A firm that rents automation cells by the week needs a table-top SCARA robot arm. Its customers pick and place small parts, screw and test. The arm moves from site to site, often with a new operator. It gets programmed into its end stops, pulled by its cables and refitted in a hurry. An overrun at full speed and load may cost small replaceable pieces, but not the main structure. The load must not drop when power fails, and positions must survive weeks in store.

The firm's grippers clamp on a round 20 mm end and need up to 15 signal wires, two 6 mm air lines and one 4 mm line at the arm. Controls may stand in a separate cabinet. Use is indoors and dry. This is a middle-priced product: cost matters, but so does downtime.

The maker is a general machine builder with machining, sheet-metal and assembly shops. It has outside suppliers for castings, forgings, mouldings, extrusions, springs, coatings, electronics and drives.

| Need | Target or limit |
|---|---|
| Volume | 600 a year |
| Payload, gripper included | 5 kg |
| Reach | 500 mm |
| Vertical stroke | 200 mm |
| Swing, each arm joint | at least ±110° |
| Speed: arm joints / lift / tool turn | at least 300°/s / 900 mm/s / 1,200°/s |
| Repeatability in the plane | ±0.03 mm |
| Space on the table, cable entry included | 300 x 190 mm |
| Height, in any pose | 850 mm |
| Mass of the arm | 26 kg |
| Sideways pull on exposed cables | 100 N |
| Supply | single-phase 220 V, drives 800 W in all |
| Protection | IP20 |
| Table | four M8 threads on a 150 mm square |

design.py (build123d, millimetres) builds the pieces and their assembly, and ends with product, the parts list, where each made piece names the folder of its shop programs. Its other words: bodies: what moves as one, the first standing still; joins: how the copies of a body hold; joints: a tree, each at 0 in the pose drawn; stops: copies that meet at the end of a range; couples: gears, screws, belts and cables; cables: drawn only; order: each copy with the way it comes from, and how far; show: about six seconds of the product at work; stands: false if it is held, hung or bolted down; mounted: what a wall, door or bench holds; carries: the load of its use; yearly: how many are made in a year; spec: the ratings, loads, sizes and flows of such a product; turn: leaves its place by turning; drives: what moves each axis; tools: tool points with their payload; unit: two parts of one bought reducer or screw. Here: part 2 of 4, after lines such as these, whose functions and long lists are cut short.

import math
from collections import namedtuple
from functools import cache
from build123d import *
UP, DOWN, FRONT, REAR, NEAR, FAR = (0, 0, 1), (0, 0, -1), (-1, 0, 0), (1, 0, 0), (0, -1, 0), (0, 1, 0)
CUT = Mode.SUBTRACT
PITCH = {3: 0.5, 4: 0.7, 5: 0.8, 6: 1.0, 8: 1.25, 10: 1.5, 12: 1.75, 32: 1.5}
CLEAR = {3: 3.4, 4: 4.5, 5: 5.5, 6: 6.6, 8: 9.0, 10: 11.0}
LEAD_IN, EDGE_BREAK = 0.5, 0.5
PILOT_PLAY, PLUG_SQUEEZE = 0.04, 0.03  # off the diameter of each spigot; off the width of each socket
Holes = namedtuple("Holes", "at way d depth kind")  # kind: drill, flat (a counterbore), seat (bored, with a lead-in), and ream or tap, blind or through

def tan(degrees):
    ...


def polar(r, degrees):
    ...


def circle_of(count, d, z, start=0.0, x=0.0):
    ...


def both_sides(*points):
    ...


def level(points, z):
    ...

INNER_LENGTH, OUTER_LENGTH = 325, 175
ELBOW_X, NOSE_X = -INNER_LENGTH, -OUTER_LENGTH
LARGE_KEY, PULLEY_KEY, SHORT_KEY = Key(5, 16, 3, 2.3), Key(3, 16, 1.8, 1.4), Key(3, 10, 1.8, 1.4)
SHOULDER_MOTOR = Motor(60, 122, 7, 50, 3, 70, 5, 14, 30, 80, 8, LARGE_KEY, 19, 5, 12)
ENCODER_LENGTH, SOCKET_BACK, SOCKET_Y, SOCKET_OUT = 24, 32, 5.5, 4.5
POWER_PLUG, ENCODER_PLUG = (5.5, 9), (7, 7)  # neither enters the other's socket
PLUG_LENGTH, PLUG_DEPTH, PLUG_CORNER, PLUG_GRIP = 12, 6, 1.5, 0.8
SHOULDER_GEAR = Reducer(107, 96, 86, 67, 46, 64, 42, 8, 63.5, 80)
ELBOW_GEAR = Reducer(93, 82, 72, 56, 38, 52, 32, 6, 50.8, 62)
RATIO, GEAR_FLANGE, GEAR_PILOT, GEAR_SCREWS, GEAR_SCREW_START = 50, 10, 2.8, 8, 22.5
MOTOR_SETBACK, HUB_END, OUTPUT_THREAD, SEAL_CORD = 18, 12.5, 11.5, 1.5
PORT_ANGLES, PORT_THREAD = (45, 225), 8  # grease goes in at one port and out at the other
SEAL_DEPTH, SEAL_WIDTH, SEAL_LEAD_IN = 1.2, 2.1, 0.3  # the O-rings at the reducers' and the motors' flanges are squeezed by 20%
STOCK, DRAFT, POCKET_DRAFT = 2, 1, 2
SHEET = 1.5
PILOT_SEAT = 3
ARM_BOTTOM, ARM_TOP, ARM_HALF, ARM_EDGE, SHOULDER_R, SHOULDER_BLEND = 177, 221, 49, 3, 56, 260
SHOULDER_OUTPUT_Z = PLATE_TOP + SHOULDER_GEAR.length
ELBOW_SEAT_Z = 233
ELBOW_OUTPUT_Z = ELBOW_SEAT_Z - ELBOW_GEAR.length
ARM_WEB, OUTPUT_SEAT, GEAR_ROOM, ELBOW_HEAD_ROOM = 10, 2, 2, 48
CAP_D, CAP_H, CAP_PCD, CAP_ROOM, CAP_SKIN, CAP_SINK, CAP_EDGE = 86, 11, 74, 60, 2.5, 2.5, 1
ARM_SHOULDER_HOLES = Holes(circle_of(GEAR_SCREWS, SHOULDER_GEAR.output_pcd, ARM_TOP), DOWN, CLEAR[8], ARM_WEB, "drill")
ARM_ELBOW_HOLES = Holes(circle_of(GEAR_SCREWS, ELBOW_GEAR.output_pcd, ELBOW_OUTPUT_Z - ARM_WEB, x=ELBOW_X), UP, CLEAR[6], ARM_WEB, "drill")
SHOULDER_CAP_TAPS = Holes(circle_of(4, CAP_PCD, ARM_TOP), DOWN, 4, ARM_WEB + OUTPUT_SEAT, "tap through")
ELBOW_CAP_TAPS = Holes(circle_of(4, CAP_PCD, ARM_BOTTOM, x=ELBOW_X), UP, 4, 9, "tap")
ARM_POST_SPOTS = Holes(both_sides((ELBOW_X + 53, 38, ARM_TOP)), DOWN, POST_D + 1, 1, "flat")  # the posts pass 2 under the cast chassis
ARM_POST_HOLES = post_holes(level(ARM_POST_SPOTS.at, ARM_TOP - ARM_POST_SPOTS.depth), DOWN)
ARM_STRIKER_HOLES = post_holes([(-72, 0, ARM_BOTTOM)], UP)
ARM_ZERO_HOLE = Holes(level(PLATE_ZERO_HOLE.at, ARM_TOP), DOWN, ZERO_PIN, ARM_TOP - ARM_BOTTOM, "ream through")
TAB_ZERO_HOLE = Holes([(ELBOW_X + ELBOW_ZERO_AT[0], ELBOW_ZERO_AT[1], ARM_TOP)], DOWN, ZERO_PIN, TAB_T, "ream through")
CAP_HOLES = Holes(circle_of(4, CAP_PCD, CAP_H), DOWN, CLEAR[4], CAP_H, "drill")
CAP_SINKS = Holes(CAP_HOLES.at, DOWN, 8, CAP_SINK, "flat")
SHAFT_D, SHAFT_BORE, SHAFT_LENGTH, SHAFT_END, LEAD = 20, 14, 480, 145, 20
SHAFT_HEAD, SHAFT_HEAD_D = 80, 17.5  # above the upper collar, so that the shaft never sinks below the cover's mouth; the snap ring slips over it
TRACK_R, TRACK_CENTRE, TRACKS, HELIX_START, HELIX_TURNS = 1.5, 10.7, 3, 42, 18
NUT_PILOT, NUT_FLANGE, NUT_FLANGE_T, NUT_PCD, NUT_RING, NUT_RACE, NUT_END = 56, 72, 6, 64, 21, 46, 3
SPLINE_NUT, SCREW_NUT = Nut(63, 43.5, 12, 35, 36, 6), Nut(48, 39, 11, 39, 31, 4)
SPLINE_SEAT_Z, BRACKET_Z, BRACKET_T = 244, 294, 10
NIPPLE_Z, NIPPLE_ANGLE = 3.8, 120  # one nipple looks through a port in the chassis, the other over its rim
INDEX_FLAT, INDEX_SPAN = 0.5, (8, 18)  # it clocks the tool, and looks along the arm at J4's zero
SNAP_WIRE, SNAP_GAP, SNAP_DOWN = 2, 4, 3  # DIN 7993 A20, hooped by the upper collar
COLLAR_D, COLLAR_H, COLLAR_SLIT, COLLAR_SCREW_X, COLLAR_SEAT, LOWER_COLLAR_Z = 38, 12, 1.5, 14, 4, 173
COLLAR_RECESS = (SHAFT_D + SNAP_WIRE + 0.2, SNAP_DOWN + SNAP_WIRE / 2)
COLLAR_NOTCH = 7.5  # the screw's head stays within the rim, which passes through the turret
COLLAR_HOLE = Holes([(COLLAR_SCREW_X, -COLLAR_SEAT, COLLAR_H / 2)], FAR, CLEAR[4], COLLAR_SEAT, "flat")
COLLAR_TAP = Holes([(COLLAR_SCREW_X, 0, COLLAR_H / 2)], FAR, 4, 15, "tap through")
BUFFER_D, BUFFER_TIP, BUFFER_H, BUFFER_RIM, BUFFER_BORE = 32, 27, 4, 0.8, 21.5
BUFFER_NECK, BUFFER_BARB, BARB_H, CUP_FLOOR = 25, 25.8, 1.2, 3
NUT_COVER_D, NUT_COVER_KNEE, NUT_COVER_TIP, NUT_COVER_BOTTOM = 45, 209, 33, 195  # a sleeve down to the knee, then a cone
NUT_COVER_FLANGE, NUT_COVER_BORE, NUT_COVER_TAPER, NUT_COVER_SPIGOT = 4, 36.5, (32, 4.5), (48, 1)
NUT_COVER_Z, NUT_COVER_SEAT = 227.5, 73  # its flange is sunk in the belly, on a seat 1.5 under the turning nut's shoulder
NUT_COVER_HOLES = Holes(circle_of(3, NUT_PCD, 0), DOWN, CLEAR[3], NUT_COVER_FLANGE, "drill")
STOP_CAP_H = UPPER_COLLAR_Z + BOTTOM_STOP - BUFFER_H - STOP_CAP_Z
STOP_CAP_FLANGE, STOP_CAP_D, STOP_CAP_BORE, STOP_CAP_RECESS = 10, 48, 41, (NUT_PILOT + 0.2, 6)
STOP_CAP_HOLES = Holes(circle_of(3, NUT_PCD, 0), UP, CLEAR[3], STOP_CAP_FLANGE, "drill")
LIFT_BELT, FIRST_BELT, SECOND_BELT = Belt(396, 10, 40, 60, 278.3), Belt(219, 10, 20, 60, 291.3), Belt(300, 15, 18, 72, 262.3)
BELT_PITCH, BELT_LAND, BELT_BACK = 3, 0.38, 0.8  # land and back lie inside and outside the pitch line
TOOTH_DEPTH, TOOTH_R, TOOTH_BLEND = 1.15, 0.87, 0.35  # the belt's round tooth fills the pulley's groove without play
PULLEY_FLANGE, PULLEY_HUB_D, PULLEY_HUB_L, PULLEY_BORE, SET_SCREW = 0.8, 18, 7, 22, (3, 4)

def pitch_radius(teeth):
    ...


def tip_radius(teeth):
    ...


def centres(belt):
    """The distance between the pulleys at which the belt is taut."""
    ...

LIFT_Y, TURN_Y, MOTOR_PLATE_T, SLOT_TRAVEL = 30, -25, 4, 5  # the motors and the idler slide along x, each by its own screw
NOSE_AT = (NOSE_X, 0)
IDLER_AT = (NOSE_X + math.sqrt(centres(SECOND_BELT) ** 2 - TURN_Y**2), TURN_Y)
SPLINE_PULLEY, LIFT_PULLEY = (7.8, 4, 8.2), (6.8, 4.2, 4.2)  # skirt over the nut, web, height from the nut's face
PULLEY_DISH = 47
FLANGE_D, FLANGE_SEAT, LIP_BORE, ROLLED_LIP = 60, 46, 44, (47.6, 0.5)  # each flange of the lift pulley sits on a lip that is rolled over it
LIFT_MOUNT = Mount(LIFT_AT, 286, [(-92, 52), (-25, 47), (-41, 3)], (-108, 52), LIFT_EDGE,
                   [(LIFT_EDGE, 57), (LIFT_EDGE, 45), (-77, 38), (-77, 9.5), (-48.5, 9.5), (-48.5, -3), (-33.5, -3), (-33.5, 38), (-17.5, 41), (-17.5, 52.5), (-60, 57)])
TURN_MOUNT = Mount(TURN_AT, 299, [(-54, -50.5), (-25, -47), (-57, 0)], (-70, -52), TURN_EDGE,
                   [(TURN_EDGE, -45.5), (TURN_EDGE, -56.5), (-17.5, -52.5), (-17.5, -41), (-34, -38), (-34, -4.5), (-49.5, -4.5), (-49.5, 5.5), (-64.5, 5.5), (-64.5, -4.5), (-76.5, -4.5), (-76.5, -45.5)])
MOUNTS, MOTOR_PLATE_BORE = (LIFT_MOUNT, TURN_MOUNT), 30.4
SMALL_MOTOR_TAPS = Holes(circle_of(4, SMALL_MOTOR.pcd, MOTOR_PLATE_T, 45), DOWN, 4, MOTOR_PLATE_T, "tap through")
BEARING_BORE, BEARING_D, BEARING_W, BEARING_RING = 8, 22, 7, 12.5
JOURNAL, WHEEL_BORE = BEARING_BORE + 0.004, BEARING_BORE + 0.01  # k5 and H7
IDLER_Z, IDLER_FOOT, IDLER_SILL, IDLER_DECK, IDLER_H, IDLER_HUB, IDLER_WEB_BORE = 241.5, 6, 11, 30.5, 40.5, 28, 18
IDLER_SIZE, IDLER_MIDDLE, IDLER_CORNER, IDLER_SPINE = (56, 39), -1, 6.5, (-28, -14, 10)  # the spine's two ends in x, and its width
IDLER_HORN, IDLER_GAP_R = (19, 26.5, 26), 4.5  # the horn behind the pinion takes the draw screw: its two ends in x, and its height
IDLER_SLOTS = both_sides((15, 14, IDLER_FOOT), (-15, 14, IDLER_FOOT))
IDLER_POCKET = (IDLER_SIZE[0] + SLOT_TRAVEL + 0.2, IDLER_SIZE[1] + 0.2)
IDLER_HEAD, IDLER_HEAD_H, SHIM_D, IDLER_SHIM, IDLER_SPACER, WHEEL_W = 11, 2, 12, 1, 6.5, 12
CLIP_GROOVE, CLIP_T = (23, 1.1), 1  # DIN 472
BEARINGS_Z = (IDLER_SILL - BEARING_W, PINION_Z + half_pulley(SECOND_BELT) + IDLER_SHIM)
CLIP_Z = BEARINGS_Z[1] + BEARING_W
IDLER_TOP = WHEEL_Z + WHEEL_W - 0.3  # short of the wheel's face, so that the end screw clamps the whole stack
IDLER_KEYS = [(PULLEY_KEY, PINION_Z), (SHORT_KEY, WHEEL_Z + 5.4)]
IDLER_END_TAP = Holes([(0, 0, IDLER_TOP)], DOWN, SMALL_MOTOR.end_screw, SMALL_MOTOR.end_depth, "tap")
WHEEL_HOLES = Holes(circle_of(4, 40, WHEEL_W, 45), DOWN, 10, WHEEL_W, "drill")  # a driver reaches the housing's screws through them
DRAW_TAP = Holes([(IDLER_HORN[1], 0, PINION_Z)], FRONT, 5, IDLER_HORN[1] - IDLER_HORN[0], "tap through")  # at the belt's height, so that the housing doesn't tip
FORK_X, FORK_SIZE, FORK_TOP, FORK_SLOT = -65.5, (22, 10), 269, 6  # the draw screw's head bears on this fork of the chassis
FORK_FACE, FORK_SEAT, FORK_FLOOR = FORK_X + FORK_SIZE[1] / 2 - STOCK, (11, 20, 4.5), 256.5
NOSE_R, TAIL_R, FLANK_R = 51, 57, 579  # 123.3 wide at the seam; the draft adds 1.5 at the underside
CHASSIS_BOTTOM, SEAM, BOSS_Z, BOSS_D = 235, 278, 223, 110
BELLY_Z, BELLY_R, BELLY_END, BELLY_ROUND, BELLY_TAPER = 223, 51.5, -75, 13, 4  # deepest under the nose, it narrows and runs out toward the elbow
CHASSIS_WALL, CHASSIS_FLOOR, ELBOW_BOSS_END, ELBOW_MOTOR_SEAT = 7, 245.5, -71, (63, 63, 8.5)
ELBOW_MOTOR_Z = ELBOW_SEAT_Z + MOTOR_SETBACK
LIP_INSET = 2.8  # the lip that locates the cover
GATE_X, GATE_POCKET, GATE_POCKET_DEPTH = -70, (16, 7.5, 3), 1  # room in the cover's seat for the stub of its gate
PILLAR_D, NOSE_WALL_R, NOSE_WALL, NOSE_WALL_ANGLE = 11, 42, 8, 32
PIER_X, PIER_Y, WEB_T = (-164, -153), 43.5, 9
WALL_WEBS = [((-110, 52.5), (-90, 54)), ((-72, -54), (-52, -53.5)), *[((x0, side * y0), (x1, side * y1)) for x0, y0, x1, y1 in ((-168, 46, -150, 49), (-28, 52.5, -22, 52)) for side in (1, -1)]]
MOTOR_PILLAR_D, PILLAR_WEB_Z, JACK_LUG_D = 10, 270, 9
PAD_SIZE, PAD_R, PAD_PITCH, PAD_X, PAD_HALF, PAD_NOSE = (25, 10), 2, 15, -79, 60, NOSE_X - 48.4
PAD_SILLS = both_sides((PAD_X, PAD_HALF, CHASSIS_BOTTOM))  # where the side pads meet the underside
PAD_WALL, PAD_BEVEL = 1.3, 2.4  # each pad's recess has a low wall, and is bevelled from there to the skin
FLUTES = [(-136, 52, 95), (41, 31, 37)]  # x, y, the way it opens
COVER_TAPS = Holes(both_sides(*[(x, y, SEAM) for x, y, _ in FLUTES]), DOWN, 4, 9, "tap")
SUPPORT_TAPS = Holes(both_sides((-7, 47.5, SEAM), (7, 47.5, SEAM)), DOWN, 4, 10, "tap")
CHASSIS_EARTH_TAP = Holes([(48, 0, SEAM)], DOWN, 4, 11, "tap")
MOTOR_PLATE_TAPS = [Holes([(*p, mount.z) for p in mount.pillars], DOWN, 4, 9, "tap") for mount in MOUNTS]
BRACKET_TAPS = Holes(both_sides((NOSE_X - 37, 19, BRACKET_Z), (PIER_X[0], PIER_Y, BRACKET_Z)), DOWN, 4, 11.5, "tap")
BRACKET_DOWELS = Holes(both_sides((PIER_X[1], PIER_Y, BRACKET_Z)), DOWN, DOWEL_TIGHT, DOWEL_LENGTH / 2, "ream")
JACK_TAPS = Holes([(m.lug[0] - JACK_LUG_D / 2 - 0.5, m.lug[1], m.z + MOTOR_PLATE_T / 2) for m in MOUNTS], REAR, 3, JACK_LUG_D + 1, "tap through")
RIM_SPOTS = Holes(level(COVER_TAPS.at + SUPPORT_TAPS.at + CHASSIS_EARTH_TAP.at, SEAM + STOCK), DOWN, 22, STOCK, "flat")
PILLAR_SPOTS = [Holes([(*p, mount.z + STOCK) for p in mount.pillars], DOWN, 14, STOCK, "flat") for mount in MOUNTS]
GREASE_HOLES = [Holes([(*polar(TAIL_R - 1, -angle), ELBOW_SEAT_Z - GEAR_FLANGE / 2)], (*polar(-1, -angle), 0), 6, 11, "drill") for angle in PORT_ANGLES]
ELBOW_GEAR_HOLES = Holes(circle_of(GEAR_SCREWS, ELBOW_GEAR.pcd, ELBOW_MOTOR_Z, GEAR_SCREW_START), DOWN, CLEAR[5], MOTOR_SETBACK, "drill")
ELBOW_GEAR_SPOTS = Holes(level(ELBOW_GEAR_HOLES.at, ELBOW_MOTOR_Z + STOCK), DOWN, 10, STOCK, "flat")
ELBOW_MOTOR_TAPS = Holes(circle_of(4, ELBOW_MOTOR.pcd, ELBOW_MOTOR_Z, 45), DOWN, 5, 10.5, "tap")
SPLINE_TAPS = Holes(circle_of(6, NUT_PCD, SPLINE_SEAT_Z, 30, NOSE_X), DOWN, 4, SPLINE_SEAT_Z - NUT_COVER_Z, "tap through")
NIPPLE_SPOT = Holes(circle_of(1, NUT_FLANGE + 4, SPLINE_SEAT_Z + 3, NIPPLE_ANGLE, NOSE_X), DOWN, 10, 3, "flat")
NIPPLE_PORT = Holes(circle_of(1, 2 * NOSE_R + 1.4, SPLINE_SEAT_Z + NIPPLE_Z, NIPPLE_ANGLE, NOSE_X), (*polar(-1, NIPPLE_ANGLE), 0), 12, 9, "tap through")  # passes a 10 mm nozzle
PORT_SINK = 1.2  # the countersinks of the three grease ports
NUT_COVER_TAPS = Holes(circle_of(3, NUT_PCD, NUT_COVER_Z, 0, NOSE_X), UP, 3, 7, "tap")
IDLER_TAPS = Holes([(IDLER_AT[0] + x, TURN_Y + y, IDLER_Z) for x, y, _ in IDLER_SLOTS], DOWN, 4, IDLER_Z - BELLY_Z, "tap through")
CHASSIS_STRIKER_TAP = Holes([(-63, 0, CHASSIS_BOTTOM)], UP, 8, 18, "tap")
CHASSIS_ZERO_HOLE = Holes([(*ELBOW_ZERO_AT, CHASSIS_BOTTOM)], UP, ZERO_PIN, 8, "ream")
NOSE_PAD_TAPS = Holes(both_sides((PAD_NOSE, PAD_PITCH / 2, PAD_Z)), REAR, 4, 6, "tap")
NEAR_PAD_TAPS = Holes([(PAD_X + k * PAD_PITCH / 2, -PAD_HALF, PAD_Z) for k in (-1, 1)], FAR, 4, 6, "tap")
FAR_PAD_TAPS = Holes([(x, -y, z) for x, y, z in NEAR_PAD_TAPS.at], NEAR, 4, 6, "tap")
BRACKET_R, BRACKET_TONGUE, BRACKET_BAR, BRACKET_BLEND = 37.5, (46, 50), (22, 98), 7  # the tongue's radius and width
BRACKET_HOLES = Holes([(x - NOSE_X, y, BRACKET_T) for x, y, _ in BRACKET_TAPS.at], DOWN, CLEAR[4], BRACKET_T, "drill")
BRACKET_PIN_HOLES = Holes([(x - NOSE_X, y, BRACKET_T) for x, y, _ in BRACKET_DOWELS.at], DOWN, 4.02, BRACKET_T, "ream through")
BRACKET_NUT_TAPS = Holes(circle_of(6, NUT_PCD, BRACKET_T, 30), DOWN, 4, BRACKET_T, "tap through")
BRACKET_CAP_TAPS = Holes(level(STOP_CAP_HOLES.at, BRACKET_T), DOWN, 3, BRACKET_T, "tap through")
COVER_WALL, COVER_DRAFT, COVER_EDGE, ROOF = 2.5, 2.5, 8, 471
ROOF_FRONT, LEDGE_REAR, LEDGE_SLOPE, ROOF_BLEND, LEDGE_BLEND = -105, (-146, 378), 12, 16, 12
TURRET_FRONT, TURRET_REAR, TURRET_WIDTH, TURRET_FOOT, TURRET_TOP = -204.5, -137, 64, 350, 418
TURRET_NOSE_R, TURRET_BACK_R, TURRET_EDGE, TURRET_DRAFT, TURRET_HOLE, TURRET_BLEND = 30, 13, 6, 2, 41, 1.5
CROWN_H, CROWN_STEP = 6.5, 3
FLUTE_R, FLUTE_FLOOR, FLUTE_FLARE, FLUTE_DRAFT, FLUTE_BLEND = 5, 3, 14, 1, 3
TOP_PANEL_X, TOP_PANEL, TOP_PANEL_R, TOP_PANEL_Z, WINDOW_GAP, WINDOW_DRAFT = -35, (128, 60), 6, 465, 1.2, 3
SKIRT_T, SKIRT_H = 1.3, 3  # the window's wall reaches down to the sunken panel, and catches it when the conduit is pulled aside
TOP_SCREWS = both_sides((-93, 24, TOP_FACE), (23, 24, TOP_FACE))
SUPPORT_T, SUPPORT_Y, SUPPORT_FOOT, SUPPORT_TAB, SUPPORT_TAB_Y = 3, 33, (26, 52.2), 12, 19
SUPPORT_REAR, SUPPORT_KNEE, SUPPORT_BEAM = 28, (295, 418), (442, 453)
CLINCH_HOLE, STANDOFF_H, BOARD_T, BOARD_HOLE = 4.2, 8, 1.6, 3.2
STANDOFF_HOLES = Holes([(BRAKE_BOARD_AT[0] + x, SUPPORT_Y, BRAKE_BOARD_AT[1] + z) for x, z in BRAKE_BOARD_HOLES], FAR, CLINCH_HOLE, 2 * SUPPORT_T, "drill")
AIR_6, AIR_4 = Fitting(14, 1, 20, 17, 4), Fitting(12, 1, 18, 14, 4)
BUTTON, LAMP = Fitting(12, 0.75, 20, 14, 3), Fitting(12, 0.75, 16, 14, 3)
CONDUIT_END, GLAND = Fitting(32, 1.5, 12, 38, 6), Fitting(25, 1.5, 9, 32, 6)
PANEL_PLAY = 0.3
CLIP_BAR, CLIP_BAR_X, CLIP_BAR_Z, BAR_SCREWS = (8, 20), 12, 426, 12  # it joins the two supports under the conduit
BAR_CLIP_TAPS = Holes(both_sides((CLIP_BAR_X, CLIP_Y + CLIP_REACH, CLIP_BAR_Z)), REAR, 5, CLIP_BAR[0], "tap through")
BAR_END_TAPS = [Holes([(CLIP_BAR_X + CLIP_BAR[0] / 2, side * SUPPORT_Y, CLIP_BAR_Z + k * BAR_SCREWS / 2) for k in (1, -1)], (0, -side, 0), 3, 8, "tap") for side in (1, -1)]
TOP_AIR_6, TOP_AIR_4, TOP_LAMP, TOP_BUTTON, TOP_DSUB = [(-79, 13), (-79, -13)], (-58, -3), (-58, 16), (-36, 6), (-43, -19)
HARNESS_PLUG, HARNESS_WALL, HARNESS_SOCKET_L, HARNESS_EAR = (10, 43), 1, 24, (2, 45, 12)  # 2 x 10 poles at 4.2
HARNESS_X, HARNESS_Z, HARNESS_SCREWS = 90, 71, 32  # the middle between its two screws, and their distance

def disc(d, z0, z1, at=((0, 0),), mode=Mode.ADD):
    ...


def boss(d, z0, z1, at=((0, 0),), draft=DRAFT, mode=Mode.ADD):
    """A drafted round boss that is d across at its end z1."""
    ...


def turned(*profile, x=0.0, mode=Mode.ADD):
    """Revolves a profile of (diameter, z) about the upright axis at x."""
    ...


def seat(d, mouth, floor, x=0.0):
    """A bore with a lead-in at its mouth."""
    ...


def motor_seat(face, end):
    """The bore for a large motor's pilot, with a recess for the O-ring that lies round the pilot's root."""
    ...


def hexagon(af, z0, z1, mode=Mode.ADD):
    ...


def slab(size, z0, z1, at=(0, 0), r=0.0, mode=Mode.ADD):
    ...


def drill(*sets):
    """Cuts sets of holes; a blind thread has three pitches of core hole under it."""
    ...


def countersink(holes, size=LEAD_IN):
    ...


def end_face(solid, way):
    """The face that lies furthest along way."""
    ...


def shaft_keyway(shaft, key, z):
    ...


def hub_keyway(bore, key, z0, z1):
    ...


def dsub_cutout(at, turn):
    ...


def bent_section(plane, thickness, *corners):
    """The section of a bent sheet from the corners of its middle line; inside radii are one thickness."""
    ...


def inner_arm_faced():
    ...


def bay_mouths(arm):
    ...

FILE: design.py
def make_inner_arm():
    with BuildPart() as arm:
        add(inner_arm_faced())
        for way in (UP, DOWN):
            fillet(end_face(arm.part, way).outer_wire().edges(), ARM_EDGE)
        chamfer([edge for bay in bay_mouths(arm.part) for edge in bay.edges()], EDGE_BREAK)
        seat(SHOULDER_GEAR.body + GEAR_ROOM, ARM_BOTTOM, SHOULDER_OUTPUT_Z - OUTPUT_SEAT)
        seat(SHOULDER_GEAR.output, SHOULDER_OUTPUT_Z - OUTPUT_SEAT, SHOULDER_OUTPUT_Z)
        seat(ELBOW_GEAR.body + GEAR_ROOM, ARM_TOP, ELBOW_OUTPUT_Z + OUTPUT_SEAT, ELBOW_X)
        seat(ELBOW_GEAR.output, ELBOW_OUTPUT_Z + OUTPUT_SEAT, ELBOW_OUTPUT_Z, ELBOW_X)
        seat(ELBOW_HEAD_ROOM, ARM_BOTTOM, ELBOW_OUTPUT_Z - ARM_WEB, ELBOW_X)
        drill(ARM_SHOULDER_HOLES, ARM_ELBOW_HOLES, SHOULDER_CAP_TAPS, ELBOW_CAP_TAPS, ARM_POST_SPOTS, *ARM_POST_HOLES, *ARM_STRIKER_HOLES, ARM_ZERO_HOLE, TAB_ZERO_HOLE)
    return arm.part


def make_joint_cap():
    with BuildPart() as cap:
        disc(CAP_D, 0, CAP_H)
        chamfer(cap.edges().group_by(Axis.Z)[-1], CAP_EDGE)
        chamfer(cap.edges().group_by(Axis.Z)[0], EDGE_BREAK)
        seat(CAP_ROOM, 0, CAP_H - CAP_SKIN)
        drill(CAP_HOLES, CAP_SINKS)
    return cap.part


# ======== Outer arm

def outer_plan(z, inset):
    """Round nose and tail, joined by two long arcs."""
    x = ((FLANK_R - NOSE_R) ** 2 - (FLANK_R - TAIL_R) ** 2 - OUTER_LENGTH**2) / (2 * OUTER_LENGTH)
    centre, r = Vector(x, -math.sqrt((FLANK_R - TAIL_R) ** 2 - x**2)), FLANK_R - inset
    nose, tail = (centre + (Vector(end, 0) - centre).normalized() * r for end in (NOSE_X, 0))
    with BuildSketch(Plane.XY.offset(z)) as plan:
        with BuildLine():
            ThreePointArc(nose, (NOSE_X - NOSE_R + inset, 0), (nose.X, -nose.Y))
            ThreePointArc((nose.X, -nose.Y), (x, -centre.Y - r), (tail.X, -tail.Y))
            ThreePointArc((tail.X, -tail.Y), (TAIL_R - inset, 0), tail)
            ThreePointArc(tail, (x, centre.Y + r), nose)
        make_face()
    return plan.sketch


def chassis_belly():
    """A round-edged swell that is level under the nose and sweeps up into the underside behind it."""
    front, rear, top = NOSE_X - BELLY_R, BELLY_END + BELLY_ROUND, CHASSIS_BOTTOM + 2 * BELLY_ROUND
    x, y = polar(BELLY_R, 90 - BELLY_TAPER)
    cheek, tail = (NOSE_X + x, y), (rear, y - (rear - NOSE_X - x) * tan(BELLY_TAPER))
    rise = CHASSIS_BOTTOM - BELLY_Z
    keel_r = ((BELLY_END - NOSE_X) ** 2 + rise**2) / (2 * rise)
    with BuildPart() as belly:
        with BuildSketch(Plane.XZ):
            with BuildLine():
                keel = JernArc((NOSE_X, BELLY_Z), (1, 0), keel_r, 20)
                Polyline(keel @ 1, ((keel @ 1).X, top), (front - 1, top), (front - 1, BELLY_Z), keel @ 0)
            make_face()
        extrude(amount=TAIL_R, both=True)
        with BuildSketch():
            with BuildLine():
                ThreePointArc(cheek, (front, 0), (cheek[0], -cheek[1]))
                Polyline(cheek, tail, (tail[0], -tail[1]), (cheek[0], -cheek[1]))
            make_face()
        extrude(amount=top, dir=UP, mode=Mode.INTERSECT)
        fillet([e for e in belly.edges() if e.bounding_box().max.Z < top - 1 and e.bounding_box().size.X > 1], BELLY_ROUND)
        split(bisect_by=Plane.XY.offset(CHASSIS_BOTTOM), keep=Keep.BOTTOM)
    return belly.part


@cache
def chassis_casting():
    """The tub with its pillars; stock lies on the rim, the pillars' ends and the elbow boss."""
    rim = SEAM + STOCK
    with BuildPart() as hollow:
        loft([outer_plan(z, CHASSIS_WALL + (SEAM - z) * tan(DRAFT)) for z in (CHASSIS_FLOOR - 1, rim)], ruled=True)
        with BuildSketch(Plane.XZ) as floor:  # it steps up to the elbow motor's deck
            front, deck = NOSE_X - NOSE_R, ELBOW_MOTOR_Z + STOCK
            Polygon((front, BELLY_Z), (TAIL_R, BELLY_Z), (TAIL_R, deck), (ELBOW_BOSS_END, deck), (ELBOW_BOSS_END - 4, CHASSIS_FLOOR), (front, CHASSIS_FLOOR), align=None)
            fillet([v for v in floor.vertices() if abs(v.X - ELBOW_BOSS_END) < 5], 4)
        extrude(amount=2 * TAIL_R, both=True, mode=CUT)
        fillet([e for e in hollow.edges() if e.bounding_box().max.Z < deck + 1 and e.bounding_box().size.X > 0.1], 3)
    with BuildPart() as well:
        boss(ELBOW_GEAR.flange - 2 * STOCK, BOSS_Z - STOCK, ELBOW_SEAT_Z - STOCK, draft=POCKET_DRAFT)
        fillet(well.edges().group_by(Axis.Z)[-1], 3)
    with BuildPart() as casting:
        loft([outer_plan(z, (z - SEAM) * tan(DRAFT)) for z in (CHASSIS_BOTTOM, rim)], ruled=True)
        add(chassis_belly())
        boss(BOSS_D, CHASSIS_BOTTOM, BOSS_Z - STOCK, draft=POCKET_DRAFT)
        add([hollow.part, well.part], mode=CUT)
        root = CHASSIS_FLOOR - 1
        boss(PILLAR_D, root, rim, SUPPORT_TAPS.at + CHASSIS_EARTH_TAP.at)
        boss(PILLAR_D + 1, root, rim, both_sides(*[(x - polar(2, way)[0], y - polar(2, way)[1], 0) for x, y, way in FLUTES]))
        for mount in MOUNTS:
            boss(MOTOR_PILLAR_D, root, mount.z + STOCK, mount.pillars)
            boss(JACK_LUG_D, root, mount.z + (MOTOR_PLATE_T + JACK_LUG_D) / 2, [mount.lug])
        with BuildSketch(Plane.XY.offset(root)):  # webs tie piers and pillars to the wall, and leave no thin sand between them
            for ends in WALL_WEBS:
                SlotArc(Edge.make_line(*ends), WEB_T)
        extrude(amount=rim - root, dir=UP, taper=DRAFT)
        boss(2 * CHASSIS_STRIKER_TAP.d, root, PILLAR_WEB_Z - 8, CHASSIS_STRIKER_TAP.at)
        with BuildSketch(Plane.XY.offset(root)):  # a web ties the two inner pillars together
            SlotArc(Edge.make_line(LIFT_MOUNT.pillars[2], TURN_MOUNT.pillars[2]), WEB_T)
        extrude(amount=PILLAR_WEB_Z - root, dir=UP, taper=DRAFT)
        with BuildSketch(Plane.XY.offset(root)):
            with Locations((FORK_X, TURN_Y)):
                SlotOverall(*FORK_SIZE, rotation=90)
        extrude(amount=FORK_TOP - root, dir=UP, taper=DRAFT)
        spread = 2 * (BRACKET_Z - root) * tan(DRAFT)
        with BuildSketch(Plane.XY.offset(root)):  # the bracket stands on two piers and a curved nose wall
            with Locations(*both_sides((sum(PIER_X) / 2, PIER_Y, 0))):
                SlotCenterToCenter(PIER_X[1] - PIER_X[0], PILLAR_D + spread)
            with Locations(NOSE_AT):
                SlotArc(Edge.make_circle(NOSE_WALL_R, start_angle=180 - NOSE_WALL_ANGLE, end_angle=180 + NOSE_WALL_ANGLE), NOSE_WALL + spread)
        extrude(amount=BRACKET_Z + STOCK - root, dir=UP, taper=DRAFT)
    return casting.part


def pad_plane(taps):
    """The face of an accessory pad, looking outward, with its y upward."""
    outward = -Vector(taps.way)
    return Plane((Vector(taps.at[0]) + Vector(taps.at[1])) / 2, x_dir=Vector(UP).cross(outward), z_dir=outward)


def pad_outline(taps, height, grown=0):
    with BuildSketch(pad_plane(taps).offset(height)) as outline:
        with Locations((0, -PAD_R / 2)):
            RectangleRounded(PAD_SIZE[0] + 2 * grown, PAD_SIZE[1] + PAD_R + 2 * grown, PAD_R + grown)
    return outline.sketch


def fork_cuts():
    """The seat for the draw screw's washer and the slot for its shank, at the fork's top."""
    with BuildSketch(Plane((FORK_FACE + FORK_SEAT[0] / 2, TURN_Y, FORK_TOP))) as washer_seat:
        RectangleRounded(*FORK_SEAT)
    with BuildSketch(Plane((FORK_X, TURN_Y, FORK_TOP))) as slot:
        SlotCenterToCenter(FORK_SIZE[1], FORK_SLOT)
    return washer_seat.sketch, slot.sketch


def gate_pocket():
    """At the top of the far rim, which it crosses."""
    with BuildSketch(Plane((GATE_X, outer_plan(SEAM, COVER_WALL / 2).bounding_box().max.Y, SEAM + STOCK))) as pocket:
        RectangleRounded(*GATE_POCKET)
    return pocket.sketch


def make_chassis():
    with BuildPart() as chassis:
        add(chassis_casting())
        disc(2 * TAIL_R, BOSS_Z - STOCK, BOSS_Z, mode=CUT)
        chamfer(chassis.edges(Select.LAST).sort_by(SortBy.LENGTH)[-1], EDGE_BREAK)
        disc(2 * TAIL_R, BRACKET_Z, BRACKET_Z + STOCK, [NOSE_AT], CUT)
        extrude(outer_plan(SEAM, -1) - outer_plan(SEAM, LIP_INSET), STOCK, dir=UP, mode=CUT)
        chamfer(chassis.faces().filter_by(Plane.XY).filter_by_position(Axis.Z, SEAM - 0.1, SEAM + 0.1).sort_by(SortBy.AREA)[-1].outer_wire().edges(), EDGE_BREAK)
        extrude(gate_pocket(), STOCK + GATE_POCKET_DEPTH, dir=DOWN, mode=CUT)
        drill(RIM_SPOTS, *PILLAR_SPOTS, *GREASE_HOLES, NIPPLE_PORT._replace(depth=NIPPLE_PORT.depth + 2 * PITCH[NIPPLE_PORT.d]))  # the port's tap runs on into the floor
        for port in (*GREASE_HOLES, NIPPLE_PORT):
            countersink(port, PORT_SINK)
        seat(ELBOW_GEAR.flange + 1, BOSS_Z, ELBOW_SEAT_Z)
        seat(ELBOW_GEAR.pilot, ELBOW_SEAT_Z, ELBOW_SEAT_Z + PILOT_SEAT)
        slab(ELBOW_MOTOR_SEAT, ELBOW_MOTOR_Z, SEAM, r=ELBOW_MOTOR_SEAT[2], mode=CUT)
        motor_seat(ELBOW_MOTOR_Z, ELBOW_SEAT_Z)
        disc(NUT_FLANGE + 1, SPLINE_SEAT_Z, SEAM, [NOSE_AT], CUT)
        seat(NUT_COVER_SEAT, BELLY_Z, NUT_COVER_Z, NOSE_X)
        seat(NUT_PILOT, SPLINE_SEAT_Z, NUT_COVER_Z, NOSE_X)
        slab(IDLER_POCKET, IDLER_Z, SEAM, (IDLER_AT[0] + IDLER_MIDDLE, TURN_Y), IDLER_CORNER, CUT)
        for cut in fork_cuts():
            extrude(cut, FORK_TOP - FORK_FLOOR, dir=DOWN, mode=CUT)
        for taps in (NOSE_PAD_TAPS, NEAR_PAD_TAPS, FAR_PAD_TAPS):
            extrude(pad_outline(taps, 0), PAD_WALL, mode=CUT)
            loft([pad_outline(taps, PAD_WALL + grown, grown) for grown in (0, PAD_BEVEL)], ruled=True, mode=CUT)
            drill(taps)
            countersink(taps)
        chamfer([chassis.edges().sort_by_distance(sill)[0] for sill in PAD_SILLS], EDGE_BREAK)
        drill(COVER_TAPS, SUPPORT_TAPS, *MOTOR_PLATE_TAPS, BRACKET_TAPS, BRACKET_DOWELS, ELBOW_GEAR_SPOTS, ELBOW_GEAR_HOLES,
              ELBOW_MOTOR_TAPS, SPLINE_TAPS, NIPPLE_SPOT, CHASSIS_EARTH_TAP, NUT_COVER_TAPS, IDLER_TAPS, CHASSIS_STRIKER_TAP, CHASSIS_ZERO_HOLE, JACK_TAPS)
    return chassis.part


def bracket_outline():
    """A ring round the nut, a tongue to the nose wall and a bar across the piers."""
    reach, width = BRACKET_TONGUE
    with BuildSketch() as outline:
        Circle(reach)
        Rectangle(reach, width, align=(Align.MAX, Align.CENTER), mode=Mode.INTERSECT)
        Circle(BRACKET_R)
        with Locations((sum(PIER_X) / 2 - NOSE_X, 0)):
            RectangleRounded(*BRACKET_BAR, 4)
        fillet([v for v in outline.vertices() if abs(math.hypot(v.X, v.Y) - BRACKET_R) < 0.01 and abs(v.Y) > 1], BRACKET_BLEND)
    return outline.sketch


def make_nut_bracket():
    with BuildPart() as bracket:
        extrude(bracket_outline(), BRACKET_T)
        seat(NUT_PILOT, 0, BRACKET_T)
        drill(BRACKET_HOLES, BRACKET_PIN_HOLES, BRACKET_NUT_TAPS, BRACKET_CAP_TAPS)
    return bracket.part


def motor_plate_blank(mount):
    """The motor's axis is the origin; each screw stands in the middle of its slot."""
    x0, y0 = mount.at
    with BuildSketch() as blank:
        Polygon(*[(x - x0, y - y0) for x, y in mount.outline], align=None)
        fillet(blank.vertices(), 2)
        Circle(MOTOR_PLATE_BORE / 2, mode=CUT)
        with Locations(*[(x - x0, y - y0) for x, y in mount.pillars]):
            SlotCenterToCenter(SLOT_TRAVEL, CLEAR[4], mode=CUT)
    return blank.sketch


def motor_plate(mount):
    with BuildPart() as plate:
        extrude(motor_plate_blank(mount), MOTOR_PLATE_T)
        drill(SMALL_MOTOR_TAPS)
    return plate.part


def make_lift_motor_plate():
    return motor_plate(LIFT_MOUNT)


def make_turn_motor_plate():
    return motor_plate(TURN_MOUNT)


@cache
def pulley_section(teeth, phase=0.0):
    """Round grooves with blended tips; a tooth stands at the angle phase."""
    r = tip_radius(teeth)
    with BuildSketch() as section:
        Circle(r)
        with PolarLocations(r - TOOTH_DEPTH + TOOTH_R, teeth):
            Circle(TOOTH_R, mode=CUT)
        fillet(section.vertices(), TOOTH_BLEND)
    return section.sketch.rotate(Axis.Z, phase + 180 / teeth)


def pulley_holes(nut, web):
    return Holes(circle_of(nut.screws, nut.pcd, 0), UP, CLEAR[5], web, "drill")


def nut_pulley(belt, nut, skirt, web, height):
    """The web lies on the nut's face at z = 0, and the skirt centres on its hub."""
    with BuildPart() as pulley:
        extrude(Pos(0, 0, -skirt) * pulley_section(belt.driven), skirt + height)
        seat(nut.hub, -skirt, 0)
        disc(PULLEY_BORE, 0, height, mode=CUT)
        if height > web:
            seat(PULLEY_DISH, height, web)
        drill(pulley_holes(nut, web))
    return pulley.part

def make_spline_pulley():
    return nut_pulley(SECOND_BELT, SPLINE_NUT, *SPLINE_PULLEY)


def lipped_pulley(d, height):
    """The lift pulley with a lip on each face, which is d across and so high beyond its flange."""
    with BuildPart() as pulley:
        add(nut_pulley(LIFT_BELT, SCREW_NUT, *LIFT_PULLEY))
        for face, way in ((-LIFT_PULLEY[0], -1), (LIFT_PULLEY[2], 1)):
            back, end = face + way * PULLEY_FLANGE, face + way * (PULLEY_FLANGE + height)
            turned((LIP_BORE, face), (FLANGE_SEAT, face), (FLANGE_SEAT, back), (d, back), (d, end), (LIP_BORE, end))
    return pulley.part


def make_lift_pulley():
    return lipped_pulley(*ROLLED_LIP)


def make_idler_pulley():
    with BuildPart() as wheel:
        extrude(pulley_section(FIRST_BELT.driven), WHEEL_W)
        seat(WHEEL_BORE, 0, WHEEL_W)
        hub_keyway(BEARING_BORE, SHORT_KEY, 0, WHEEL_W)
        drill(WHEEL_HOLES)
    return wheel.part


def make_idler_shaft():
    shoulder = BEARINGS_Z[0]
    with BuildPart() as shaft:
        disc(IDLER_HEAD, shoulder - IDLER_HEAD_H, shoulder)
        disc(JOURNAL, shoulder, IDLER_TOP)
        chamfer(shaft.edges().group_by(Axis.Z)[-1], LEAD_IN)
        for key, z in IDLER_KEYS:
            shaft_keyway(BEARING_BORE, key, z)
        drill(IDLER_END_TAP)
    return shaft.part


def idler_plan(rear=0):
    """The bearings' hub and the spine, which stands inside the belt's loop; lower down, the spine runs on to the horn's rear."""
    front, _, width = IDLER_SPINE
    with BuildSketch() as plan:
        with Locations(((front + rear) / 2, 0)):
            RectangleRounded(rear - front, width, 2)
        Circle(IDLER_HUB / 2)
        fillet([v for v in plan.vertices() if abs(v.X) < IDLER_HUB / 2 and abs(v.Y) > 1], IDLER_CORNER)
    return plan.sketch


def idler_gap():
    """The window for pinion and belt, on the hub's near side."""
    with BuildSketch(Plane.XZ.offset(IDLER_HUB / 2)) as gap:
        with Locations((IDLER_SPINE[1], IDLER_SILL)):
            RectangleRounded(IDLER_HORN[0] - IDLER_SPINE[1], IDLER_DECK - IDLER_SILL, IDLER_GAP_R, align=Align.MIN)
    return gap.sketch


def make_idler_housing():
    with BuildPart() as housing:
        slab(IDLER_SIZE, 0, IDLER_FOOT, (IDLER_MIDDLE, 0), IDLER_CORNER)
        extrude(idler_plan(), IDLER_H)
        extrude(idler_plan(IDLER_HORN[1]), IDLER_HORN[2])
        extrude(idler_gap(), IDLER_HUB, dir=FAR, mode=CUT)
        drill(DRAW_TAP)
        disc(IDLER_WEB_BORE, 0, IDLER_SILL, mode=CUT)
        seat(BEARING_D, IDLER_H, BEARINGS_Z[0])
        disc(CLIP_GROOVE[0], CLIP_Z, CLIP_Z + CLIP_GROOVE[1], mode=CUT)
        with BuildSketch():
            with Locations(*level(IDLER_SLOTS, 0)):
                SlotCenterToCenter(SLOT_TRAVEL, CLEAR[4])
        extrude(amount=IDLER_FOOT, mode=CUT)
    return housing.part


def collar_notch():
    with BuildSketch(Plane((COLLAR_SCREW_X + COLLAR_NOTCH / 2, -COLLAR_D / 2, COLLAR_H / 2), x_dir=REAR, z_dir=NEAR)) as notch:
        SlotCenterToCenter(COLLAR_NOTCH, COLLAR_NOTCH)
    return notch.sketch


def make_stop_collar():
    with BuildPart() as collar:
        disc(COLLAR_D, 0, COLLAR_H)
        chamfer(collar.edges().filter_by(GeomType.CIRCLE), 1)
        seat(SHAFT_D, 0, COLLAR_H)
        seat(COLLAR_RECESS[0], COLLAR_H, COLLAR_H - COLLAR_RECESS[1])
        slab((COLLAR_D / 2, COLLAR_SLIT), 0, COLLAR_H, (COLLAR_SCREW_X, 0), mode=CUT)
        extrude(collar_notch(), COLLAR_D / 2 - COLLAR_SEAT, dir=FAR, mode=CUT)
        drill(COLLAR_HOLE, COLLAR_TAP)
    return collar.part


def support_elevation():
    """The upright of a panel support as (x, z), from its foot round both tabs and back."""
    foot, (low, high), (under, over) = SUPPORT_FOOT[0] / 2, SUPPORT_KNEE, SUPPORT_BEAM
    front = TOP_SCREWS[0][0] - SUPPORT_TAB / 2
    return [(-foot, SEAM), (foot, SEAM), (foot, low), (SUPPORT_REAR, low + 2 * foot), (SUPPORT_REAR, TOP_PANEL_Z),
            (SUPPORT_REAR - SUPPORT_TAB, TOP_PANEL_Z), (SUPPORT_REAR - SUPPORT_TAB, over), (front + SUPPORT_TAB, over),
            (front + SUPPORT_TAB, TOP_PANEL_Z), (front, TOP_PANEL_Z), (front, under), (-foot, high)]


def panel_support():
    y, low, high = SUPPORT_Y + SUPPORT_T / 2, SEAM + SUPPORT_T / 2, TOP_PANEL_Z - SUPPORT_T / 2
    with BuildPart() as support:
        extrude(bent_section(Plane.YZ, SUPPORT_T, (SUPPORT_FOOT[1], low), (y, low), (y, high), (SUPPORT_TAB_Y, high)), TOP_PANEL[0], both=True)
        with BuildSketch(Plane.XZ):
            Polygon(*support_elevation(), align=None)
            with Locations(*[(x, z) for x, _, z in BAR_END_TAPS[0].at]):
                Circle(CLEAR[3] / 2, mode=CUT)
        extrude(amount=TAIL_R, both=True, mode=Mode.INTERSECT)
        disc(CLEAR[4], SEAM, SEAM + SUPPORT_T, SUPPORT_TAPS.at, CUT)
        disc(CLINCH_HOLE, TOP_PANEL_Z - SUPPORT_T, TOP_PANEL_Z, TOP_SCREWS, CUT)
    return support.part


def make_right_support():
    with BuildPart() as support:
        add(panel_support())
        drill(STANDOFF_HOLES)
    return support.part


def make_left_support():
    with BuildPart() as support:
        mirror(panel_support(), Plane.XZ)
    return support.part


def make_clip_bar():
    thickness, height = CLIP_BAR
    with BuildPart() as bar:
        slab((thickness, 2 * SUPPORT_Y), CLIP_BAR_Z - height / 2, CLIP_BAR_Z + height / 2, (CLIP_BAR_X + thickness / 2, 0))
        drill(BAR_CLIP_TAPS, *BAR_END_TAPS)
    return bar.part


def make_top_panel():
    with BuildPart() as panel:
        slab(TOP_PANEL, 0, SHEET, (TOP_PANEL_X, 0), TOP_PANEL_R)
        disc(CLEAR[3], 0, SHEET, TOP_SCREWS, CUT)
        for fitting, places in ((CONDUIT_END, [(0, 0)]), (AIR_6, TOP_AIR_6), (AIR_4, [TOP_AIR_4]), (BUTTON, [TOP_BUTTON]), (LAMP, [TOP_LAMP])):
            disc(fitting.thread + PANEL_PLAY, 0, SHEET, places, CUT)
        dsub_cutout(TOP_DSUB, 0)
    return panel.part


def turret_plan(z, inset):
    inset += (z - TURRET_FOOT) * tan(TURRET_DRAFT)
    with BuildSketch(Plane.XY.offset(z)) as plan:
        with Locations(((TURRET_FRONT + TURRET_REAR) / 2, 0)):
            Rectangle(TURRET_REAR - TURRET_FRONT - 2 * inset, TURRET_WIDTH - 2 * inset)
        fillet(plan.vertices().group_by(Axis.X)[0], TURRET_NOSE_R - inset)
    return plan.sketch


def flute_plan(z, inset):
    """A channel for the screwdriver, which flares toward +x."""
    r, reach = FLUTE_R + inset + (z - SEAM) * tan(FLUTE_DRAFT), 4 * FLUTE_R
    floor = r * tan(45 - FLUTE_FLARE / 2)
    mouth = floor + (r + reach) * tan(FLUTE_FLARE)
    with BuildSketch(Plane((0, 0, z), x_dir=REAR, z_dir=DOWN)) as plan:
        Polygon((-r, -floor), (reach, -mouth), (reach, mouth), (-r, floor), align=None)
    return plan.sketch


def window_plan(margin):
    """The top panel's window at the lower edge of its skirt, grown by margin."""
    gap = WINDOW_GAP + margin
    with BuildSketch(Plane((TOP_PANEL_X, 0, ROOF - COVER_WALL - SKIRT_H))) as plan:
        RectangleRounded(TOP_PANEL[0] + 2 * gap, TOP_PANEL[1] + 2 * gap, TOP_PANEL_R + gap)
    return plan.sketch


def turret_body(inset, top):
    with BuildPart() as turret:
        loft([turret_plan(TURRET_FOOT, inset), turret_plan(top, inset)], ruled=True)
        fillet(turret.edges().group_by(Axis.Z)[-1].sort_by(Axis.X)[-1], TURRET_BACK_R - inset)
        fillet(turret.edges().group_by(Axis.Z)[-1].sort_by(Axis.X)[0], TURRET_EDGE - inset)
    return turret.part


@cache
def cover_body(inset):
    """The cover as a solid, or with inset = its wall the room inside it."""
    with BuildPart() as turret:  # it steps in to a crown round the shaft
        add(turret_body(inset, TURRET_TOP - inset))
        split(bisect_by=Plane.XY.offset(TURRET_TOP - CROWN_H - inset), keep=Keep.BOTTOM)
        add(turret_body(inset + CROWN_STEP, TURRET_TOP - inset))
    with BuildPart() as flute:
        extrude(flute_plan(ROOF + 1, inset), ROOF + 1 - (SEAM - 1 if inset else SEAM + FLUTE_FLOOR), dir=DOWN, taper=FLUTE_DRAFT)
        fillet(flute.edges().sort_by(SortBy.LENGTH)[-4:].sort_by(Axis.X)[:2], FLUTE_R + inset - 0.2)
    with BuildPart() as body:
        loft([outer_plan(z, inset + (z - SEAM) * tan(COVER_DRAFT)) for z in (SEAM, ROOF + 10)], ruled=True)
        with BuildSketch(Plane.XZ) as side:
            front, rear = NOSE_X - NOSE_R - 10, TAIL_R + 10
            Polygon((front, SEAM - 10), (rear, SEAM - 10), (rear, ROOF), (ROOF_FRONT, ROOF), LEDGE_REAR,
                    (front, LEDGE_REAR[1] - (LEDGE_REAR[0] - front) * tan(LEDGE_SLOPE)), align=None)
            if inset:
                offset(amount=-inset, kind=Kind.INTERSECTION)
            fillet(side.vertices().sort_by_distance((ROOF_FRONT, ROOF))[0], ROOF_BLEND - inset)
            fillet(side.vertices().sort_by_distance(LEDGE_REAR)[0], LEDGE_BLEND + inset)
        extrude(amount=2 * TAIL_R, both=True, mode=Mode.INTERSECT)
        fillet([e for e in body.edges() if e.bounding_box().min.Z > SEAM + 10], COVER_EDGE - inset)
        add(turret.part)
        fillet(body.edges(Select.NEW), TURRET_BLEND + inset)
        with Locations(*[Location((x, side * y), side * way) for x, y, way in FLUTES for side in (1, -1)]):
            add(flute.part, mode=CUT)
        fillet([e for e in body.edges(Select.NEW) if e.bounding_box().max.Z > SEAM + 10], FLUTE_BLEND - inset)
        if inset:
            extrude(window_plan(SKIRT_T), SKIRT_H + COVER_WALL, taper=-DRAFT, mode=CUT)
    return body.part


@cache
def cover_openings():
    """Window for the top panel, hole for shaft and collar, and the four screw holes, all drafted from inside."""
    with BuildPart() as openings:
        extrude(window_plan(0), SKIRT_H + COVER_WALL, taper=WINDOW_DRAFT)
        boss(TURRET_HOLE, TURRET_TOP - COVER_WALL - 1, TURRET_TOP, [NOSE_AT], 3)
        boss(CLEAR[4], SEAM, SEAM + FLUTE_FLOOR, COVER_TAPS.at, 3)
    return openings.part


def make_cover():
    with BuildPart() as cover:
        add(cover_body(0))
        add(cover_body(COVER_WALL), mode=CUT)
        add(cover_openings(), mode=CUT)
    return cover.part


def buffer_hole(face, way):
    """The stepped hole in a cup's floor that a buffer snaps into, as (diameter, z) from the inside; way points into the cup."""
    floor, step = face + way * CUP_FLOOR, face + way * (CUP_FLOOR - BARB_H)
    return [(BUFFER_BARB + 0.4, floor), (BUFFER_BARB + 0.4, step), (BUFFER_NECK, step), (BUFFER_NECK, face)]


def nut_cover_profiles():
    """Outside and inside of the cup over the spline nut, as (diameter, z) down from its spigot; the flange's seat is z = 0."""
    bottom, spigot, (mouth, top) = NUT_COVER_BOTTOM - NUT_COVER_Z, NUT_PILOT - PILOT_PLAY, NUT_COVER_SPIGOT
    floor, (narrow, rise), rim = bottom + CUP_FLOOR, NUT_COVER_TAPER, NUT_FLANGE - 2 * EDGE_BREAK
    outside = [(spigot - 0.6, top), (spigot, top - 0.3), (spigot, 0), (NUT_FLANGE, 0), (NUT_FLANGE, EDGE_BREAK - NUT_COVER_FLANGE), (rim, -NUT_COVER_FLANGE),
               (NUT_COVER_D, -NUT_COVER_FLANGE), (NUT_COVER_D, NUT_COVER_KNEE - NUT_COVER_Z), (NUT_COVER_TIP, bottom)]
    inside = [(mouth, top), (mouth, 0), (NUT_COVER_BORE, 0), (NUT_COVER_BORE, floor + rise), (narrow, floor), *buffer_hole(bottom, 1)]
    return outside, inside


def make_nut_cover():
    outside, inside = nut_cover_profiles()
    with BuildPart() as cup:
        turned(*outside, *inside[::-1])
        drill(NUT_COVER_HOLES)
    return cup.part


def stop_cap_profiles():
    """Outside and inside of the cup over the screw nut, as (diameter, z) up from the bracket; it centres on the nut's ring."""
    recess, depth = STOP_CAP_RECESS
    outside = [(NUT_FLANGE, 0), (NUT_FLANGE, STOP_CAP_FLANGE), (STOP_CAP_D, STOP_CAP_FLANGE), (STOP_CAP_D, STOP_CAP_H - 1), (STOP_CAP_D - 2, STOP_CAP_H)]
    inside = [(recess + 2 * LEAD_IN, 0), (recess, LEAD_IN), (recess, depth), (STOP_CAP_BORE, depth), (STOP_CAP_BORE, STOP_CAP_H - CUP_FLOOR), *buffer_hole(STOP_CAP_H, -1)]
    return outside, inside


def make_stop_cap():
    outside, inside = stop_cap_profiles()
    with BuildPart() as cup:
        turned(*outside, *inside[::-1])
        drill(STOP_CAP_HOLES)
    return cup.part


def buffer_profile():
    """The outside of a buffer as (diameter, z) from its tip to its barb; it lies on its cup at z = 0."""
    step = BARB_H - CUP_FLOOR
    return [(BUFFER_TIP, BUFFER_H), (BUFFER_D, BUFFER_RIM), (BUFFER_D, 0), (BUFFER_NECK, 0), (BUFFER_NECK, step), (BUFFER_BARB, step), (BUFFER_NECK - 0.4, -CUP_FLOOR)]


def make_stroke_buffer():
    with BuildPart() as buffer:
        turned((0, BUFFER_H), *buffer_profile(), (0, -CUP_FLOOR))
        boss(BUFFER_BORE, BUFFER_H, -CUP_FLOOR, mode=CUT)
    return buffer.part


# ======== Bought drives

def socket_places(motor):
    """The floors of the power and the encoder socket; both open toward the encoder end."""
    return [(motor.square / 2 + SOCKET_OUT, y, SOCKET_BACK + PLUG_DEPTH - motor.length) for y in (SOCKET_Y, -SOCKET_Y)]


def keyed(size, z0, z1, at=(0, 0), mode=Mode.ADD):
    """A plug's nose or, when cut, its socket: one corner is off, so that it fits one way round."""
    with BuildSketch(Plane.XY.offset(z0)) as section:
        with Locations(at):
            Rectangle(*[side - PLUG_SQUEEZE * (mode == CUT) for side in size])
        chamfer(section.vertices().group_by(Axis.X)[-1].sort_by(Axis.Y)[-1], PLUG_CORNER)
    extrude(section.sketch, z1 - z0, mode=mode)


def end_tap(motor):
    return Holes([(0, 0, motor.shaft_l)], DOWN, motor.end_screw, motor.end_depth, "tap")


def make_motor_stator(motor):
    """Flange, case and encoder cap; the flange's face is z = 0 and the shaft points up."""
    side, end = motor.square, -motor.length
    with BuildPart() as stator:
        slab((side, side), end + ENCODER_LENGTH, 0)
        slab((side - 2, side - 2), end, end + ENCODER_LENGTH)
        disc(motor.corner, end, 0, mode=Mode.INTERSECT)
        with BuildSketch(Plane.XY.offset(-motor.flange)):
            with PolarLocations(motor.pcd / 2 + motor.screw, 4, 45):
                SlotCenterToCenter(2 * motor.screw, 2 * motor.screw + 1)
        extrude(amount=end, mode=CUT)
        disc(CLEAR[motor.screw], -motor.flange, 0, circle_of(4, motor.pcd, 0, 45), CUT)
        disc(motor.pilot - PILOT_PLAY, 0, motor.pilot_h)
        slab((2 * SOCKET_OUT + 1, 4 * SOCKET_Y), end + SOCKET_BACK, end + SOCKET_BACK + 14, (side / 2 + SOCKET_OUT, 0))
        for (x, y, z), size in zip(socket_places(motor), (POWER_PLUG, ENCODER_PLUG)):
            keyed(size, z - PLUG_DEPTH, z, (x, y), CUT)
        disc(motor.shaft + 3.1, end + 6, motor.pilot_h, mode=CUT)
        disc(0.55 * side + 1, end + ENCODER_LENGTH + 8, -14, mode=CUT)
        disc(0.6 * side + 2, end + 8, end + 16, mode=CUT)
    return stator.part


def make_motor_rotor(motor):
    """Shaft, magnet pack and encoder disc; the shaft has a keyway and an end thread."""
    end = -motor.length
    with BuildPart() as rotor:
        disc(motor.shaft + 3, end + 6.1, motor.shoulder)
        disc(0.55 * motor.square, end + ENCODER_LENGTH + 8.1, -14.1)
        disc(0.6 * motor.square, end + 11, end + 13)
        disc(motor.shaft, 0, motor.shaft_l)
        chamfer(rotor.edges().group_by(Axis.Z)[-1], LEAD_IN)
        shaft_keyway(motor.shaft, motor.key, motor.key_z)
        drill(end_tap(motor))
    return rotor.part


def make_key(size):
    with BuildPart() as key:
        with BuildSketch():
            SlotOverall(size.length, size.width)
        extrude(amount=size.width)
        chamfer(key.faces().sort_by(Axis.Z)[0].edges() + key.faces().sort_by(Axis.Z)[-1].edges(), 0.06 * size.width)
    return key.part


@cache
def make_plug(size):
    with BuildPart() as plug:
        keyed(size, -PLUG_DEPTH, 0)
        slab([side + 2 * PLUG_GRIP for side in size], -PLUG_LENGTH, -PLUG_DEPTH, r=1)
    return plug.part


def make_harness_socket():
    """The floor of its mouth is z = 0; the ear behind its cable end lies flush with its +x side."""
    width, height = (side + 2 * HARNESS_WALL for side in HARNESS_PLUG)
    end, (thickness, _, ear) = HARNESS_SOCKET_L - PLUG_DEPTH, HARNESS_EAR
    with BuildPart() as socket:
        slab((width, height), -PLUG_DEPTH, end)
        slab(HARNESS_EAR, end, end + ear, ((width - thickness) / 2, 0))
        keyed(HARNESS_PLUG, -PLUG_DEPTH, 0, mode=CUT)
        drill(Holes(both_sides((width / 2, HARNESS_SCREWS / 2, end + ear / 2)), FRONT, CLEAR[3], thickness, "drill"))
    return socket.part


def race_profile(gear, play):
    """The crossed roller race between housing and output, from the input side."""
    d, z = gear.output + 4 + play, gear.length - 9
    return [(d, z - 4), (d + 6, z - 1), (d + 6, z), (d, z + 3), (d, gear.length - 3)]


def grease_ports(gear):
    return [Holes([(*polar(gear.flange / 2, angle), GEAR_FLANGE / 2)], (*polar(-1, angle), 0), 5, PORT_THREAD, "tap through") for angle in PORT_ANGLES]


def make_reducer_housing(gear):
    """Flange, circular spline and the outer ring of the crossed roller bearing."""
    top, teeth, room = gear.length - 3, gear.teeth_d + 0.3, gear.output + 4.1
    with BuildPart() as housing:
        turned((teeth, -GEAR_PILOT), (teeth, 14), (room, 14), *race_profile(gear, 0.1), (gear.body - 1, top), (gear.body, top - LEAD_IN),
               (gear.body, GEAR_FLANGE), (gear.flange, GEAR_FLANGE), (gear.flange, 0), (gear.pilot - PILOT_PLAY, 0), (gear.pilot - PILOT_PLAY, -GEAR_PILOT))
        inside, outside = (gear.seal + SEAL_CORD + side * SEAL_WIDTH for side in (-1, 1))
        turned((inside, 0), (outside, 0), (outside, SEAL_DEPTH), (inside, SEAL_DEPTH), mode=CUT)
        disc(5, 0, GEAR_FLANGE, circle_of(GEAR_SCREWS, gear.pcd, 0, GEAR_SCREW_START), CUT)
        drill(*grease_ports(gear), *[port._replace(d=2.5, depth=gear.flange / 2) for port in grease_ports(gear)])
    return housing.part


def make_reducer_output(gear):
    """Flexspline cup, inner ring and output flange."""
    floor, face = gear.length - 14, gear.output - PILOT_PLAY
    with BuildPart() as output:
        turned((0, floor), (gear.teeth_d - 1.6, floor), (gear.teeth_d - 1.6, 2), (gear.teeth_d, 2), (gear.teeth_d, floor),
               *race_profile(gear, 0), (face, gear.length - 3), (face, gear.length), (0, gear.length))
        disc(gear.screw, gear.length - OUTPUT_THREAD, gear.length, circle_of(GEAR_SCREWS, gear.output_pcd, 0), CUT)
    return output.part


def make_wave_generator(gear):
    """Keyed hub, cam and flexible bearing."""
    bore, start, rim = SHOULDER_MOTOR.shaft, SHOULDER_MOTOR.shoulder - MOTOR_SETBACK, gear.teeth_d - 1.8
    with BuildPart() as generator:
        turned((bore + 1, start), (26, start), (26, 3), (rim, 3), (rim, 11), (26, 11), (26, HUB_END), (bore, HUB_END), (bore, start + LEAD_IN))
        turned((rim - 12, 10), (rim - 3, 10), (rim - 3, 11), (rim - 12, 11), mode=CUT)
        hub_keyway(bore, LARGE_KEY, start, HUB_END)
    return generator.part


def make_spline_shaft():
    """Hollow, with three straight ball tracks and a right-handed one that runs out at the plain head, where the nuts go on."""
    start = (*polar(TRACK_CENTRE, 60), HELIX_START)
    with BuildPart() as track:
        with BuildLine() as path:
            add(Edge.make_helix(LEAD, LEAD, TRACK_CENTRE, (0, 0, HELIX_START)).rotate(Axis.Z, 60))
        with BuildSketch(Plane(start, z_dir=(*polar(1, 150), 0))):
            Circle(TRACK_R + 0.2)
        sweep(path=path.wire(), is_frenet=True)
    with BuildPart() as shaft:
        disc(SHAFT_D, 0, SHAFT_LENGTH - SHAFT_HEAD)
        chamfer(shaft.edges().filter_by(GeomType.CIRCLE), LEAD_IN)
        disc(SHAFT_HEAD_D, SHAFT_LENGTH - SHAFT_HEAD, SHAFT_LENGTH)
        chamfer(shaft.edges().group_by(Axis.Z)[-1], LEAD_IN)
        for k in range(HELIX_TURNS):
            with Locations((0, 0, k * LEAD)):
                add(track.part, mode=CUT)
        disc(2 * TRACK_R, 0, SHAFT_LENGTH, circle_of(TRACKS, 2 * TRACK_CENTRE, 0, 30), CUT)
        disc(SHAFT_BORE, 0, SHAFT_LENGTH, mode=CUT)
        slab((2 * INDEX_FLAT, SHAFT_D), *INDEX_SPAN, (-SHAFT_D / 2, 0), mode=CUT)
        with Locations((0, 0, SHAFT_LENGTH - SHAFT_HEAD - SNAP_DOWN)):
            Torus(SHAFT_D / 2 + 0.1, SNAP_WIRE / 2 + 0.1, mode=CUT)
    return shaft.part


def nut_race(play):
    """The two ball rows between a rotary nut and its ring, downward; the flange's seat is z = 0."""
    d, top = NUT_RACE + play, NUT_FLANGE_T
    return [(d, top), *[(d + out, top - row - step) for row in (4, 12) for out, step in ((0, 0), (4, 2.5), (0, 5))], (d, top - NUT_RING)]


def make_nut_ring():
    pilot, end = NUT_PILOT - PILOT_PLAY, NUT_FLANGE_T - NUT_RING
    with BuildPart() as ring:
        turned(*nut_race(0.1), (pilot - 1, end), (pilot, end + LEAD_IN), (pilot, 0), (NUT_FLANGE, 0), (NUT_FLANGE, NUT_FLANGE_T))
        disc(CLEAR[4], 0, NUT_FLANGE_T, circle_of(6, NUT_PCD, 0, 30), CUT)
        drill(Holes([(NUT_FLANGE / 2, 0, NIPPLE_Z)], FRONT, 3, 5, "tap"))
    return ring.part


def make_rotary_nut(nut):
    face, hub, end = NUT_FLANGE_T + nut.hub_l, nut.hub - PILOT_PLAY, NUT_FLANGE_T + nut.hub_l - nut.length
    with BuildPart() as body:
        turned((0, face), (hub, face), (hub, NUT_FLANGE_T), *nut_race(0), (nut.tail, NUT_FLANGE_T - NUT_RING), (nut.tail, end + NUT_END), (nut.tail - 2 * NUT_END, end), (0, end))
        disc(SHAFT_D + 0.08, end, face, mode=CUT)
        disc(5, face - 9, face, circle_of(nut.screws, nut.pcd, 0), CUT)
        if nut is SPLINE_NUT:  # its three rows of balls
            disc(2 * TRACK_R - 0.08, end + 8, face - 12, circle_of(TRACKS, 2 * TRACK_CENTRE, 0, 30))
    return body.part


def make_grease_nipple():
    with BuildPart() as nipple:
        turned((0, -4), (3, -4), (3, 0), (2, 2), (2, 3), (3, 3.6), (2, 5), (0, 5))
        hexagon(3.5, 0, 2)
    return nipple.part


def belt_slant(belt):
    return math.asin((pitch_radius(belt.driven) - pitch_radius(belt.driver)) / centres(belt))


def belt_point(belt, s, out):
    """The point s along the loop and out of the pitch line; the driven pulley is at the origin and the driver on +x."""
    large, small, span, slant = pitch_radius(belt.driven), pitch_radius(belt.driver), centres(belt), belt_slant(belt)
    run, wrap = span * math.cos(slant), small * (math.pi - 2 * slant)
    if s < run:
        x, r, angle, on = 0, large, math.pi / 2 - slant, s
    elif s < 2 * run + wrap:
        x, r, angle, on = span, small, math.pi / 2 - slant - min(s - run, wrap) / small, max(s - run - wrap, 0)
    else:
        x, r, angle, on = 0, large, slant - math.pi / 2 - (s - 2 * run - wrap) / large, 0
    return x + (r + out) * math.cos(angle) + on * math.sin(angle), (r + out) * math.sin(angle) - on * math.cos(angle)


def belt_tooth(belt, s):
    """Both feet and the tip of the round tooth that stands s along the loop."""
    root, tip = (Vector(belt_point(belt, s, -BELT_LAND - depth)) for depth in (0, TOOTH_DEPTH))
    along = Vector(UP).cross(tip - root).normalized() * math.sqrt(TOOTH_R**2 - (TOOTH_DEPTH - TOOTH_R) ** 2)
    return root - along, tip, root + along
